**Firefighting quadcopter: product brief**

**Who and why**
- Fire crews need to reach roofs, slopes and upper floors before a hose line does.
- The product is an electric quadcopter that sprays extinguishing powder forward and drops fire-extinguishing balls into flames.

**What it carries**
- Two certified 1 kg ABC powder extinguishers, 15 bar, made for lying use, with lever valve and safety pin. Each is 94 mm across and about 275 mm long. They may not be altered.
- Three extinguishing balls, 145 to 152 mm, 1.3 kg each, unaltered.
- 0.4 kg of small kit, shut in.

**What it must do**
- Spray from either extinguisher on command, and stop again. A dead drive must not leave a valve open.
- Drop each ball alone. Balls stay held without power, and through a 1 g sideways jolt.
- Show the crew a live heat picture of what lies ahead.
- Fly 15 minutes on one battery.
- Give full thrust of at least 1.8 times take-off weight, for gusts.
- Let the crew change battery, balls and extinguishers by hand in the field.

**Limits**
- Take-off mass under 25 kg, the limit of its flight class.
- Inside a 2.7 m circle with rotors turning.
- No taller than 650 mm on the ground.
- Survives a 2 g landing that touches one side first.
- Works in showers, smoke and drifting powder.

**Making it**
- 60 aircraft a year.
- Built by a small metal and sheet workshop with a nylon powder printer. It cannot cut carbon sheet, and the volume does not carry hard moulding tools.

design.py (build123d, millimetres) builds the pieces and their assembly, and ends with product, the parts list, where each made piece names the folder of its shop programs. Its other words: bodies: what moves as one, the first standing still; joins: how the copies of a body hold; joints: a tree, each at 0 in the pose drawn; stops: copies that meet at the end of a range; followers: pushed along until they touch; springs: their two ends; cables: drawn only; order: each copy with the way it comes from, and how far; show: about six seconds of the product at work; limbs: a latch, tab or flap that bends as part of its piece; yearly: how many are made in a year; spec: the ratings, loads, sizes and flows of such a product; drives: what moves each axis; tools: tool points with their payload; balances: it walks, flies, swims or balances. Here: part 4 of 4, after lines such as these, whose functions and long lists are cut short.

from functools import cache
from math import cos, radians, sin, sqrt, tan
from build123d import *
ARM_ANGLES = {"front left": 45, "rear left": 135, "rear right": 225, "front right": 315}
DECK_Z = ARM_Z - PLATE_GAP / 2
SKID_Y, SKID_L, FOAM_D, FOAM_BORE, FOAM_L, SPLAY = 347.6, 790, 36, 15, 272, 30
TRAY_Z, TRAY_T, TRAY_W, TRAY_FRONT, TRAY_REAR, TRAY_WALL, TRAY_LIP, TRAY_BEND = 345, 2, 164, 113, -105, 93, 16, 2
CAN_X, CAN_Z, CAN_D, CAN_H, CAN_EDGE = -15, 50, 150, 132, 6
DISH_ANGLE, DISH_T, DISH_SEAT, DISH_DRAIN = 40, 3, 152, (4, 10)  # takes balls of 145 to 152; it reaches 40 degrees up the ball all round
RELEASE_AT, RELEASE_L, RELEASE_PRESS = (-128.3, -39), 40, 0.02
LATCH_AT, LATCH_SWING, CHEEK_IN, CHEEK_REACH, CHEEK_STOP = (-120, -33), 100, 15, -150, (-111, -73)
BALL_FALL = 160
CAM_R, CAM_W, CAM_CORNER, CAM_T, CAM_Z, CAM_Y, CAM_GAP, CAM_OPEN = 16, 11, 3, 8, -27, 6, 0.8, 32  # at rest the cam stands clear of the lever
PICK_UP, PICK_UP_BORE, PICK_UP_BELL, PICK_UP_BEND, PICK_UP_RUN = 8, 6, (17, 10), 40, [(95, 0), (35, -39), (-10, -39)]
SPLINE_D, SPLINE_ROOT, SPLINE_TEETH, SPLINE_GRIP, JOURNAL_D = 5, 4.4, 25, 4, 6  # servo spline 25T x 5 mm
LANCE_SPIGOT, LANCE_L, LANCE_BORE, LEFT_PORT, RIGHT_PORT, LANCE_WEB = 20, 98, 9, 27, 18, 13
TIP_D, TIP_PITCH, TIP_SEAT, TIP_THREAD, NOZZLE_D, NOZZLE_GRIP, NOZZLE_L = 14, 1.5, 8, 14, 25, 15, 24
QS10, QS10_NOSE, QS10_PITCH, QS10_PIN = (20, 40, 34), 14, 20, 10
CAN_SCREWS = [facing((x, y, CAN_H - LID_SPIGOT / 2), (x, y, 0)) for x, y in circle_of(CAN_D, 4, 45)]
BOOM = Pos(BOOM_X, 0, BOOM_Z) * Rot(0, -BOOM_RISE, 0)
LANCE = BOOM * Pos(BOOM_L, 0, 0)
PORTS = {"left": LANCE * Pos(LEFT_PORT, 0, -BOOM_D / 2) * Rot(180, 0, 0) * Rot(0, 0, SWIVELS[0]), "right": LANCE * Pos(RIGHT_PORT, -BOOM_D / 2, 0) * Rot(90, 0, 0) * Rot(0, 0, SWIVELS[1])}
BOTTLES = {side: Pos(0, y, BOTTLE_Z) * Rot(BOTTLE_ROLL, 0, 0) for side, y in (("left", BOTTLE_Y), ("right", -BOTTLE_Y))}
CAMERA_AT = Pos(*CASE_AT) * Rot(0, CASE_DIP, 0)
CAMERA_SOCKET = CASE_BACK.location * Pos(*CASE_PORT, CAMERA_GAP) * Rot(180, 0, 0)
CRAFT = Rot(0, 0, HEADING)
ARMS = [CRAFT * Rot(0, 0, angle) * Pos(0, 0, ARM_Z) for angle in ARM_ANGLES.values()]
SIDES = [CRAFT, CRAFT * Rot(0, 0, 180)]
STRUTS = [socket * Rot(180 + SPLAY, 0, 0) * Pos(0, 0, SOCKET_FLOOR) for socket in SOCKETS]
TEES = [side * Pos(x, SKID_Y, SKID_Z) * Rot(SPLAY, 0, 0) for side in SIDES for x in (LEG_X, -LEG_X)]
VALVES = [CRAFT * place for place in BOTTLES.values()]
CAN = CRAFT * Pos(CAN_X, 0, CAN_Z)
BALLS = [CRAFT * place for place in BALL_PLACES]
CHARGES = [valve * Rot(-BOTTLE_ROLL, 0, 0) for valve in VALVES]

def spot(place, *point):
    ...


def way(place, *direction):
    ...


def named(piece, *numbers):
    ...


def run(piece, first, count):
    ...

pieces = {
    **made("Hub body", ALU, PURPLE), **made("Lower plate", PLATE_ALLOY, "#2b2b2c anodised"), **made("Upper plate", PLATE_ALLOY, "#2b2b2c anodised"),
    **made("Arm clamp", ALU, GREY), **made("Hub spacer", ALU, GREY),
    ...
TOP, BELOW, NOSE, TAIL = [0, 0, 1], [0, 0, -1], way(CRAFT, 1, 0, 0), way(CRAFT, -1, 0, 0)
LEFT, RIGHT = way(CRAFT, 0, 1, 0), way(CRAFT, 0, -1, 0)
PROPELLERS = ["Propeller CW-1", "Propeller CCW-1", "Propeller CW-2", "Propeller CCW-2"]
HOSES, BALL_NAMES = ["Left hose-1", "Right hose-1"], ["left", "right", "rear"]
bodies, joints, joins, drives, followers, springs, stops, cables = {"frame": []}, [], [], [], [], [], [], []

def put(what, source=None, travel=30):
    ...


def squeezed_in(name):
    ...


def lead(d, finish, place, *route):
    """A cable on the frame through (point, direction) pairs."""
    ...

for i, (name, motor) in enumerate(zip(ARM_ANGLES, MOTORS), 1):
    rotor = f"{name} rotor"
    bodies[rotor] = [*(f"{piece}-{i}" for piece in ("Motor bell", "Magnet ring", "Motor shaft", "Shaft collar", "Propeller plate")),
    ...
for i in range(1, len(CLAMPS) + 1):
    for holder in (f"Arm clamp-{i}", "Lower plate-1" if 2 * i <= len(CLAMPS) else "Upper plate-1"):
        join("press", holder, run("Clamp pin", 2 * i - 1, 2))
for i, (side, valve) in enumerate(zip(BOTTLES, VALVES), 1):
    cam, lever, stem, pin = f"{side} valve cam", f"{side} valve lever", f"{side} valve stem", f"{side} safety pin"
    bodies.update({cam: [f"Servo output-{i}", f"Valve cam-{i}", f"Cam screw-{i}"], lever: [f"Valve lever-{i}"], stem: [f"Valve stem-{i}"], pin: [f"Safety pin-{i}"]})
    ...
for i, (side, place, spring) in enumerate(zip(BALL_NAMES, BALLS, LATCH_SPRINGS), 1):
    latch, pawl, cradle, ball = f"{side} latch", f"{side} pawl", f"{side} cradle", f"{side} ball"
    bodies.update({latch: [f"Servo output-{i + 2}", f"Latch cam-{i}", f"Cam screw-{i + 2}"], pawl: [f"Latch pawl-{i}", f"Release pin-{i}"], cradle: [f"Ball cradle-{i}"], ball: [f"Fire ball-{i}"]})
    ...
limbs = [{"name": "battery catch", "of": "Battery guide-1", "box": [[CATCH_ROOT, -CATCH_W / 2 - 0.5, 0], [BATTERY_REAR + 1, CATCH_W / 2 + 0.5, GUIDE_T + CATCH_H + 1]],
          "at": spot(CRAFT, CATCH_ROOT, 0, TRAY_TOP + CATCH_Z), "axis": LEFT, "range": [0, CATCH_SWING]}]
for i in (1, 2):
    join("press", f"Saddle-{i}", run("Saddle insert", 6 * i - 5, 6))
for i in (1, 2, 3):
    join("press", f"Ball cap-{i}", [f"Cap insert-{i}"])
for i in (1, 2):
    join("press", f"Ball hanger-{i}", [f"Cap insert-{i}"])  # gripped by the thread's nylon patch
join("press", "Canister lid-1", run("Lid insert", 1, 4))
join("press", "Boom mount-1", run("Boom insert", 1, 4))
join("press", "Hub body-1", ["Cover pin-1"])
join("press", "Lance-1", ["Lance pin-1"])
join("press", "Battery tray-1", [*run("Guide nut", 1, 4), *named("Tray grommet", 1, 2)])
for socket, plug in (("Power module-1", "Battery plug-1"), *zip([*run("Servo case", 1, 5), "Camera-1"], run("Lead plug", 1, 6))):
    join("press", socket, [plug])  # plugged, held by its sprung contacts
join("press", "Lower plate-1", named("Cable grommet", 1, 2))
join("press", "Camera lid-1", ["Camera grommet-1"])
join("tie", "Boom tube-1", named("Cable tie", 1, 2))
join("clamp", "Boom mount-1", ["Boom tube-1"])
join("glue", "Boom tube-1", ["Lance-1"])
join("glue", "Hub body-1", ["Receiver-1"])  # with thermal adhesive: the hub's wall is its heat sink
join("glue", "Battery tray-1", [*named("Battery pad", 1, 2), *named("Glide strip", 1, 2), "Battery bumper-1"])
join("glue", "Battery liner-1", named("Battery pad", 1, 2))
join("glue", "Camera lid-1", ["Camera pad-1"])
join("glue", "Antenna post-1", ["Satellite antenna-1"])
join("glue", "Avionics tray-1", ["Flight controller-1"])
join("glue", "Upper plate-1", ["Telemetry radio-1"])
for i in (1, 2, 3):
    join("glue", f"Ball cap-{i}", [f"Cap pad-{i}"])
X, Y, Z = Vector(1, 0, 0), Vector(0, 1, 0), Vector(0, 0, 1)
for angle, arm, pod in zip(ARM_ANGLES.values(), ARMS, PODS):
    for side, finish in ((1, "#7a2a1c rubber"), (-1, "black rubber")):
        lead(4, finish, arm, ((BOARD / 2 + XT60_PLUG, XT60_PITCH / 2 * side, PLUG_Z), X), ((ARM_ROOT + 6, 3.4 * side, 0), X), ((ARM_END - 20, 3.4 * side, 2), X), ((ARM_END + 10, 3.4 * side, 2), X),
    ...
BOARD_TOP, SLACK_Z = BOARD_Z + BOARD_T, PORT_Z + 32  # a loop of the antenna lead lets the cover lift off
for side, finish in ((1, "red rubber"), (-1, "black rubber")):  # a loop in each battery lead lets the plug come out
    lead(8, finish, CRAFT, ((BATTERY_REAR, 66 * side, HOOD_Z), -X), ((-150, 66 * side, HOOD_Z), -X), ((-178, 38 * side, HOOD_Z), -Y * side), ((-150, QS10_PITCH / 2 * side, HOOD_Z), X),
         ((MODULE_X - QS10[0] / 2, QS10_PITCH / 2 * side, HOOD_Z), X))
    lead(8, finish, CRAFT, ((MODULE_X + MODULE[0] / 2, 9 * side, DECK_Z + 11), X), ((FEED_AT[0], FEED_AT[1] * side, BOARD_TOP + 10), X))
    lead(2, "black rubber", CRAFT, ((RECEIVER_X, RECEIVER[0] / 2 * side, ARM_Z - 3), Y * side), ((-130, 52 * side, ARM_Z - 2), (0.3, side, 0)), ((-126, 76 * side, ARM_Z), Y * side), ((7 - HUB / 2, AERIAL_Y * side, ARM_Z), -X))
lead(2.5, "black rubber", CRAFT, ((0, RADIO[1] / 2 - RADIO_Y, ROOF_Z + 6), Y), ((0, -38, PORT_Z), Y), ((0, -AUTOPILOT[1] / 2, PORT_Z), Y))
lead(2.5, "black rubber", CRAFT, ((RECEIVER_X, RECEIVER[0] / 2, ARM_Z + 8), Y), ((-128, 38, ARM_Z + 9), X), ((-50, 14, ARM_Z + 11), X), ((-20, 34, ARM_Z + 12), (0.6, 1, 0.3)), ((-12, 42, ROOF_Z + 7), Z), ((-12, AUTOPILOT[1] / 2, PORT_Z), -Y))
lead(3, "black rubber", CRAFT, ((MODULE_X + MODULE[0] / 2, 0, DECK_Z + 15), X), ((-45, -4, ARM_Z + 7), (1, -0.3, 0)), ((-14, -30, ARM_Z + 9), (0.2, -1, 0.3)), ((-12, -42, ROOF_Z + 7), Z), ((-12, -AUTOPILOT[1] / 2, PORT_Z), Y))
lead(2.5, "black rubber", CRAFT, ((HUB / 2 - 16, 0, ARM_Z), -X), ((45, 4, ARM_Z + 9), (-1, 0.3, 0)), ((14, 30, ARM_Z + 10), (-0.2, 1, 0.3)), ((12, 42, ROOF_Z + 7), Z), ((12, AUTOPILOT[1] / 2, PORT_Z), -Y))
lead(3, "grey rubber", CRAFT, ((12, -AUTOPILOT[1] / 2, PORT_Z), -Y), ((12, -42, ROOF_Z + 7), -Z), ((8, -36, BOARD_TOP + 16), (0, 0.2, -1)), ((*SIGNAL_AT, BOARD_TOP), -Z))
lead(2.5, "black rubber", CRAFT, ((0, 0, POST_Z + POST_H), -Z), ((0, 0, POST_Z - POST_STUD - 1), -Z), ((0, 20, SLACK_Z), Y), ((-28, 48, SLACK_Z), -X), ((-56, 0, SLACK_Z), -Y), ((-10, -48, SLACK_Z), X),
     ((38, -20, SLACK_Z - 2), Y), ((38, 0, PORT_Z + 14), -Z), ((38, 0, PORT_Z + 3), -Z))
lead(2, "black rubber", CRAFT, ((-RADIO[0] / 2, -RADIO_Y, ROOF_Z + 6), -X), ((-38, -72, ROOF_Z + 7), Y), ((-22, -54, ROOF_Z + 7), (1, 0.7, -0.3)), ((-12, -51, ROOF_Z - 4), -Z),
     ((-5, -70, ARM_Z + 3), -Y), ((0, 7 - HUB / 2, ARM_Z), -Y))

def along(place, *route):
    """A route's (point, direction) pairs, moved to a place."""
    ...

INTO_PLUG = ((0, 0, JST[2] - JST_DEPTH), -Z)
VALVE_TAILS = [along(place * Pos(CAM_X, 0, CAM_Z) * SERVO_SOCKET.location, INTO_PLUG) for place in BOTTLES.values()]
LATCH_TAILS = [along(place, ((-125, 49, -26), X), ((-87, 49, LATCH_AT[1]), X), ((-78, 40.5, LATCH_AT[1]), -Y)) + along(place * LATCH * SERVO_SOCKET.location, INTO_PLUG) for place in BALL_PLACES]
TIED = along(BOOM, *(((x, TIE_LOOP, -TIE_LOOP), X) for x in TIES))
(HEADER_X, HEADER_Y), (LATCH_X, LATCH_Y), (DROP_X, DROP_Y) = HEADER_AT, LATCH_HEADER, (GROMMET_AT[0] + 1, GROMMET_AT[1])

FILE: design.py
for (x, y), over, drop, onward in (
        ((HEADER_X, HEADER_Y), [], DROP_Y + 3, [((112, 26, 300), (0.2, 0, -1)), ((118, 55, 252), Y), ((122, 92, 264), (0.3, 0.7, 0.7)), *VALVE_TAILS[0]]),
        ((HEADER_X, -HEADER_Y), [], -DROP_Y - 3, [((114, -25, 297), (0.35, 0, -1)), *VALVE_TAILS[1]]),
        ((HEADER_X, 0), [], DROP_Y, [((120, 17, 323), (1, -0.4, -0.2)), *TIED, ((250, 14, 334), (1, 0.1, 0)), *along(CAMERA_AT * CAMERA_SOCKET, INTO_PLUG)]),
        ((LATCH_X, LATCH_Y), [((62, 24, BOARD_TOP + 16), (1, -0.1, 0))], DROP_Y - 3, [((97, 18, 305), (-0.2, -0.1, -1)), ((60, 4, 255), (-1, -0.1, -0.5)), ((5, 4, 235), (-1, 0, -0.2)), ((-30, 22, 228), (-1, 1.3, 0)), *LATCH_TAILS[0]]),
        ((0, LATCH_Y), [((62, -12, BOARD_TOP + 18), (1, -0.5, 0))], -DROP_Y, [((99, -20, 305), (-0.1, 0.15, -1)), ((72, -10, 255), (-0.7, 0, -1)), ((52, -25, 230), (-0.4, -1, -0.4)), *LATCH_TAILS[1]]),
        ((-LATCH_X, LATCH_Y), [((62, -8, BOARD_TOP + 20), (1, -0.5, 0))], 3 - DROP_Y, [((96, -17, 305), (-0.2, 0.1, -1)), ((60, -4, 255), (-1, 0.1, -0.5)), ((5, -4, 235), (-1, 0, -0.2)), ((-32, -24, 228), (-1, -0.9, 0)), *LATCH_TAILS[2]])):
    lead(2.5, "black rubber", CRAFT, ((x, y, BOARD_TOP), Z), ((x + 14, y, BOARD_TOP + 16), X), *over, ((DROP_X, drop, DECK_Z + 3), -Z), ((DROP_X, drop, TRAY_Z - 2), -Z), *onward)

# Order of assembly
order = []
for i, arm in enumerate(ARMS, 1):
    order += [
        {"group": f"motor {i}", "steps": [
            put(f"Motor mount-{i}"), put(f"Pod pin-{i}", TOP),
            put([*(f"{piece}-{i}" for piece in ("Motor base", "Stator core", "Stator winding", "Motor bell", "Magnet ring", "Motor shaft", "Shaft collar")),
                 *run("Bearing outer ring", 2 * i - 1, 2), *run("Bearing inner ring", 2 * i - 1, 2)], TOP),
            put(run("Motor screw", 4 * i - 3, 4), BELOW, 45)]},
        {"group": f"arm {i}", "steps": [put(f"Arm tube-{i}"), put(f"Arm grommet-{2 * i - 1}", way(arm, -1, 0, 0)), put(f"Arm grommet-{2 * i}", way(arm, 1, 0, 0))]},
        {"group": f"strut {i}", "steps": [put(f"Leg socket-{i}"), put(run("Leg pin", 2 * i - 1, 2), TOP), put(f"Leg sleeve-{i}", way(STRUTS[i - 1], 0, 0, 1), 40), put(f"Strut-{i}", way(STRUTS[i - 1], 0, 0, 1), 100)]}]
for i, (side, valve) in enumerate(zip(SIDES, VALVES), 1):
    first, tee = 4 * i - 3, TEES[2 * i - 2]
    outer, inner = way(tee, 0, 1, 0), way(tee, 0, -1, 0)
    servo_side, cap_side = way(valve, 0, 1, 0), way(valve, 0, -1, 0)
    order += [
        {"group": f"leg {i}", "steps": [
            put(f"Skid tube-{i}"), *(put(f"Skid tee-{2 * i - 1 + k}", way(side, 1 - 2 * k, 0, 0), SKID_L / 2) for k in (0, 1)), *(put(f"@strut {k}", way(tee, 0, 0, 1), 50) for k in (2 * i - 1, 2 * i)),
            put(run("Tee nut", first, 4), inner), put(run("Tee bolt", first, 4), outer),
            *(put(f"{piece}-{2 * i - 1 + k}", way(side, 1 - 2 * k, 0, 0), travel) for piece, travel in (("Skid plug", 30), ("Skid sleeve", FOAM_L + 10)) for k in (0, 1))]},
        {"group": f"hanger {i}", "steps": [put(f"Ball hanger-{i}"), put(f"Hanger nut-{i}", TOP)]},
        {"group": f"valve drive {i}", "steps": [
            put(f"Servo bracket-{i}"), put([f"Servo case-{i}", f"Servo output-{i}"], servo_side, 40),
            put(run("Servo screw", 2 * i - 1, 2), servo_side), put(f"Valve cam-{i}", cap_side), put(f"Cam screw-{i}", cap_side)]},
        {"group": f"extinguisher {i}", "steps": [
            put([f"{piece}-{i}" for piece in ("Bottle", "Powder charge", "Pick up tube", "Valve head", "Valve stem", "Valve spring", "Valve lever", "Safety pin")]), put(f"@valve drive {i}", servo_side, 70),
            put(f"Neck cap-{i}", cap_side, 60), put(run("Neck screw", 2 * i - 1, 2), servo_side, 60), put(f"Hose clip-{2 * i - 1}", cap_side, 40)]},
        {"group": f"saddle {i}", "steps": [
            put(f"Saddle-{i}"), put(run("Saddle insert", 6 * i - 5, 2), TOP, 45), put(run("Saddle insert", 6 * i - 3, 4), BELOW), put(named("Saddle liner", i, i + 2), BELOW, 45)]}]
LANCE_WAY, UNDER_LANCE, CAMERA_REAR = way(CRAFT * BOOM, 1, 0, 0), way(CRAFT * BOOM, 0, 0, -1), way(CRAFT * CAMERA_AT, -1, 0, 0)
PORT_WAYS, COUPLING_WAYS = ([way(CRAFT * port, *heading) for port in PORTS.values()] for heading in (Z, X))
ACROSS = [(way(ball, 0, 1, 0), way(ball, 0, -1, 0), way(ball, 1, 0, 0)) for ball in BALLS]
order += [
    *({"group": f"cap {i}", "steps": [put(f"Ball cap-{i}"), put(f"Cap insert-{i}", TOP), put(f"Cap pad-{i}", BELOW)]} for i in (1, 2, 3)),
    *({"group": f"pawl {i}", "steps": [put(f"Latch pawl-{i}"), put(f"Release pin-{i}", far, RELEASE_L)]} for i, (near, far, out) in enumerate(ACROSS, 1)),
    {"group": "camera lid", "steps": [put("Camera lid-1"), squeezed_in("Camera grommet-1"), put("Camera pad-1", way(CRAFT * CAMERA_AT, 1, 0, 0))]},
    {"group": "camera", "steps": [put("Camera case-1"), put("Camera-1", CAMERA_REAR, 60), put("@camera lid", CAMERA_REAR), put(run("Camera screw", 1, 4), CAMERA_REAR)]},
    {"group": "lance", "steps": [
        put("Boom mount-1"), put(run("Boom insert", 1, 4), TOP), put("Boom tube-1", LANCE_WAY, 50), put(named("Boom bolt", 1, 2), LEFT), put(named("Boom nut", 1, 2), RIGHT), put("Lance-1", LANCE_WAY),
        *(put(f"Check valve-{k}", PORT_WAYS[k - 1]) for k in (1, 2)), put("Lance pin-1", UNDER_LANCE), {"put": ["@camera"], "path": [[(TIP_SEAT + TIP_THREAD + 4) * v for v in LANCE_WAY], [40 * v for v in UNDER_LANCE]]}, put("Nozzle head-1", LANCE_WAY)]},
    {"group": "carrier", "steps": [
        put("Battery tray-1"), put(run("Guide nut", 1, 4), BELOW), *map(squeezed_in, named("Tray grommet", 1, 2)),
        put("@saddle 1", BELOW, 50), put("@saddle 2", BELOW, 50), put(run("Canister post", 1, 4), BELOW, 50),
        put([*run("Tray screw", 1, 8), "Post screw-1"], TOP, 80), put("Rear cap nut-1", BELOW),
        put("@lance", BELOW, 80), put(run("Boom screw", 1, 4), TOP, 80), put(named("Battery pad", 1, 2), TOP, 80), put("Battery liner-1", TOP, 80), put(["Battery bumper-1", *named("Glide strip", 1, 2)], TOP, 80),
        put("Battery guide-1", TOP, 80), put(run("Guide screw", 1, 4), TOP), put(run("Bottle strap", 1, 4), BELOW, 90), put(run("Strap screw", 1, 4), BELOW, 80)]},
    {"group": "power board", "steps": [put("Power board-1"), put(run("Arm socket", 1, 4), TOP), *(put(f"Arm plug-{i}", way(arm, 1, 0, 0)) for i, arm in enumerate(ARMS, 1))]},
    {"group": "deck", "steps": [put("Upper plate-1"), put(run("Clamp pin", 17, 16), BELOW), put(run("Arm clamp", 9, 8), BELOW), put(run("Arm pin", 1, 4), TOP), put(run("Damper", 1, 4), TOP), put(run("Damper screw", 1, 4), BELOW)]},
    {"group": "hub", "steps": [put("Hub body-1"), put("Cover pin-1", TOP), put("Receiver-1", NOSE)]},
    {"group": "cover", "steps": [put("Cover-1"), put("Post seal-1", TOP), put("Antenna post-1", TOP), put("Post washer-1", BELOW, 85), put("Post nut-1", BELOW, 85), put("Satellite antenna-1", TOP)]},
    {"group": "canister lid", "steps": [
        put("Canister lid-1"), *(put(f"Lid insert-{k}", way(CAN, *plane.z_dir)) for k, plane in enumerate(CAN_SCREWS, 1)),
        *(step for i, (near, far, out) in enumerate(ACROSS, 3) for step in (
            put([f"Servo case-{i}", f"Servo output-{i}"], near, 15), put(run("Servo screw", 2 * i - 1, 2), near, 12), {"put": [f"Latch cam-{i - 2}"], "path": [[(SPLINE_GRIP + 1) * v for v in far], [50 * v for v in out]]},
            put(f"Cam screw-{i}", far, 30), put(f"Lead plug-{i}", out, 12),
            put(f"@pawl {i - 2}", TOP, 40), put(f"Pawl pin-{i - 2}", far, 45), put(f"Pawl clip-{i - 2}", out, 12), put(f"Latch spring-{i - 2}", TOP)))]},
    put("Lower plate-1"), *map(squeezed_in, named("Cable grommet", 1, 2)), put(run("Clamp pin", 1, 16), TOP), put(run("Arm clamp", 1, 8), TOP),
    put(run("Board screw", 1, 4), BELOW), put(run("Board spacer", 1, 4), TOP), put("@power board", TOP), put(run("Board nut", 1, 4), TOP),
    put("Power module-1", TOP), put(named("Module screw", 1, 2), BELOW), put(run("Rail hanger", 1, 4), BELOW), put(run("Hanger screw", 1, 8), TOP),
    put(named("Battery keeper", 1, 2), BELOW), put(run("Keeper screw", 1, 4), TOP), put("@hanger 1", BELOW, 60), put("@hanger 2", BELOW, 60), put(named("Hanger lock nut", 1, 2), TOP),
    put("@hub", TOP, 60), put(run("Hub screw", 1, 8), BELOW), put("Safety button-1", NOSE), put("Antenna socket-1", RIGHT), put(named("Antenna socket", 2, 3), TAIL),
    *(put(f"@arm {i}", way(arm, 1, 0, 0), 150) for i, arm in enumerate(ARMS, 1)), put(run("Hub spacer", 1, 4), TOP, 60), put("@deck", TOP, 40),
    put(run("Clamp bolt", 1, 8), BELOW, 60), put(run("Clamp nut", 1, 8), TOP), put("@leg 1", BELOW, 120), put("@leg 2", BELOW, 120), put(run("Leg bolt", 1, 12), TOP, 70),
    *(step for i in range(1, 5) for step in (put(f"@motor {i}", TOP, 40), put(f"Controller housing-{i}", BELOW, 40), put(run("Pod screw", 4 * i - 3, 4), BELOW, 50),
                                               put(f"Speed controller-{i}", BELOW), put(run("Controller screw", 2 * i - 1, 2), BELOW, 40))),
    put("@carrier", BELOW, 120), put(named("Rail", 1, 2), NOSE, 260), put(named("Rail screw", 1, 2), LEFT, 40), put(named("Rail screw", 3, 4), RIGHT, 40),
    put(named("Saddle bolt", 1, 3), LEFT, 40), put(named("Saddle bolt", 2, 4), RIGHT, 40),
    {"put": named("Saddle nut", 1, 3), "path": [[8 * v for v in RIGHT], [0, 0, 14]]}, {"put": named("Saddle nut", 2, 4), "path": [[8 * v for v in LEFT], [0, 0, 14]]},
    put("@canister lid", BELOW, 40), put(run("Lid screw", 1, 4), BELOW, 60), put("Canister-1", BELOW, 30), *(put(f"Canister screw-{k}", way(CAN, *plane.z_dir)) for k, plane in enumerate(CAN_SCREWS, 1)),
    put("Lead plug-6", CAMERA_REAR, 10), *({"put": [tie], "in_place": "tied"} for tie in named("Cable tie", 1, 2)), *(put(f"@cap {i}", BELOW, 40) for i in (1, 2, 3)),
    put("Avionics tray-1", TOP), put(run("Damper screw", 5, 4), TOP), put(["Flight controller-1", "Telemetry radio-1"], TOP, 50),
    put("Cover gasket-1", TOP, 60), put("@cover", TOP, 60), put(run("Cover screw", 1, 16), TOP, 90), put("Whip antenna-1", RIGHT), put(["Control antenna-1", "Video antenna-1"], TAIL),
    # The cradles are pinned in once, over the first three balls; after that they stay on, and are swung shut by hand
    *(step for i, (ball, (near, far, out)) in enumerate(zip(BALLS, ACROSS), 1) for step in (
        put(f"Fire ball-{i}", BELOW, BALL_FALL),
        {"put": [f"Ball cradle-{i}"], "path": [[length * v for v in way(ball, cos(radians(dip)), 0, -sin(radians(dip)))] for length, dip in ((12, DISH_ANGLE), (70, 25))]},
        put(f"Cradle pin-{i}", far, 45), put(f"Cradle clip-{i}", out, 12))),
    # Before each flight, with everything else in place: the bottles slide in from the nose, the battery from the tail
    *({"put": [f"@extinguisher {i}"], "path": [[180 * v for v in NOSE], [0, 0, -120]]} for i in (1, 2)), put(run("Thumb screw", 1, 4), BELOW, 15),
    put(named("Lead plug", 1, 2), TAIL, 8), *(put(f"{piece}-{n * k}", COUPLING_WAYS[k - 1], 15) for piece, n in (("Hose barb", 1), ("Hose clip", 2)) for k in (1, 2)), *map(squeezed_in, HOSES),
    put("Battery-1", TAIL, 320), {"put": ["Battery plug-1"], "path": [[0, 0, -QS10_NOSE - 7], [130 * v for v in TAIL]]},
    put(PROPELLERS, TOP), put(run("Propeller plate", 1, 4), TOP), put(run("Propeller screw", 1, 16), TOP)]

ROTOR_JOINTS, CAMS, LATCHES = [f"{name} rotor" for name in ARM_ANGLES], [f"{side} valve cam" for side in BOTTLES], [f"{side} latch" for side in BALL_NAMES]
NOZZLE_MOUTH = spot(CRAFT * LANCE, LANCE_L + TIP_SEAT + NOZZLE_L - 1, 0, 0)
THRUST = 104  # N of one rotor at full power

product = {
    "name": "Firefighting quadcopter",
    "yearly": 60,
    "pieces": pieces, "bodies": bodies, "joins": joins, "joints": joints, "stops": stops, "followers": followers, "springs": springs, "limbs": limbs,
    "drives": drives, "balances": True,
    "tools": [{"on": "Canister-1", "at": spot(CAN, 0, 0, CAN_H / 2), "payload_kg": 0.4}],  # besides the 7.4 kg of bottles and balls, which are drawn
    "cables": cables, "order": order,
    "show": [{"move": {**{rotor: 3 * 360 * k for rotor in ROTOR_JOINTS}, **{cam: CAM_OPEN * (cam == spraying) for cam in CAMS}, **{latch: LATCH_SWING * (latch in LATCHES[:dropped]) for latch in LATCHES}},
              "seconds": 0.9, "steady": True} for k, (spraying, dropped) in enumerate(((None, 0), (CAMS[0], 0), (None, 0), (CAMS[1], 0), (None, 1), (None, 2), (None, 3)), 1)],
    "spec": {
        "grams": 23000,
        "volts": 44.4, "watts": 3200, "run_hours": 0.25,
        "loads": [{"on": f"Motor bell-{i}", "newtons": THRUST, "way": TOP} for i in range(1, 5)],
        "flows": [{"of": "dry powder in nitrogen", "bar": 15, "in": spot(charge, PICK_UP_RUN[-1][0] + 2, 0, PICK_UP_RUN[-1][1]), "out": NOZZLE_MOUTH, "open": {cam: CAM_OPEN}, "shut": {cam: 0}, "bore": 3}
                  for charge, cam in zip(CHARGES, CAMS)]},
}
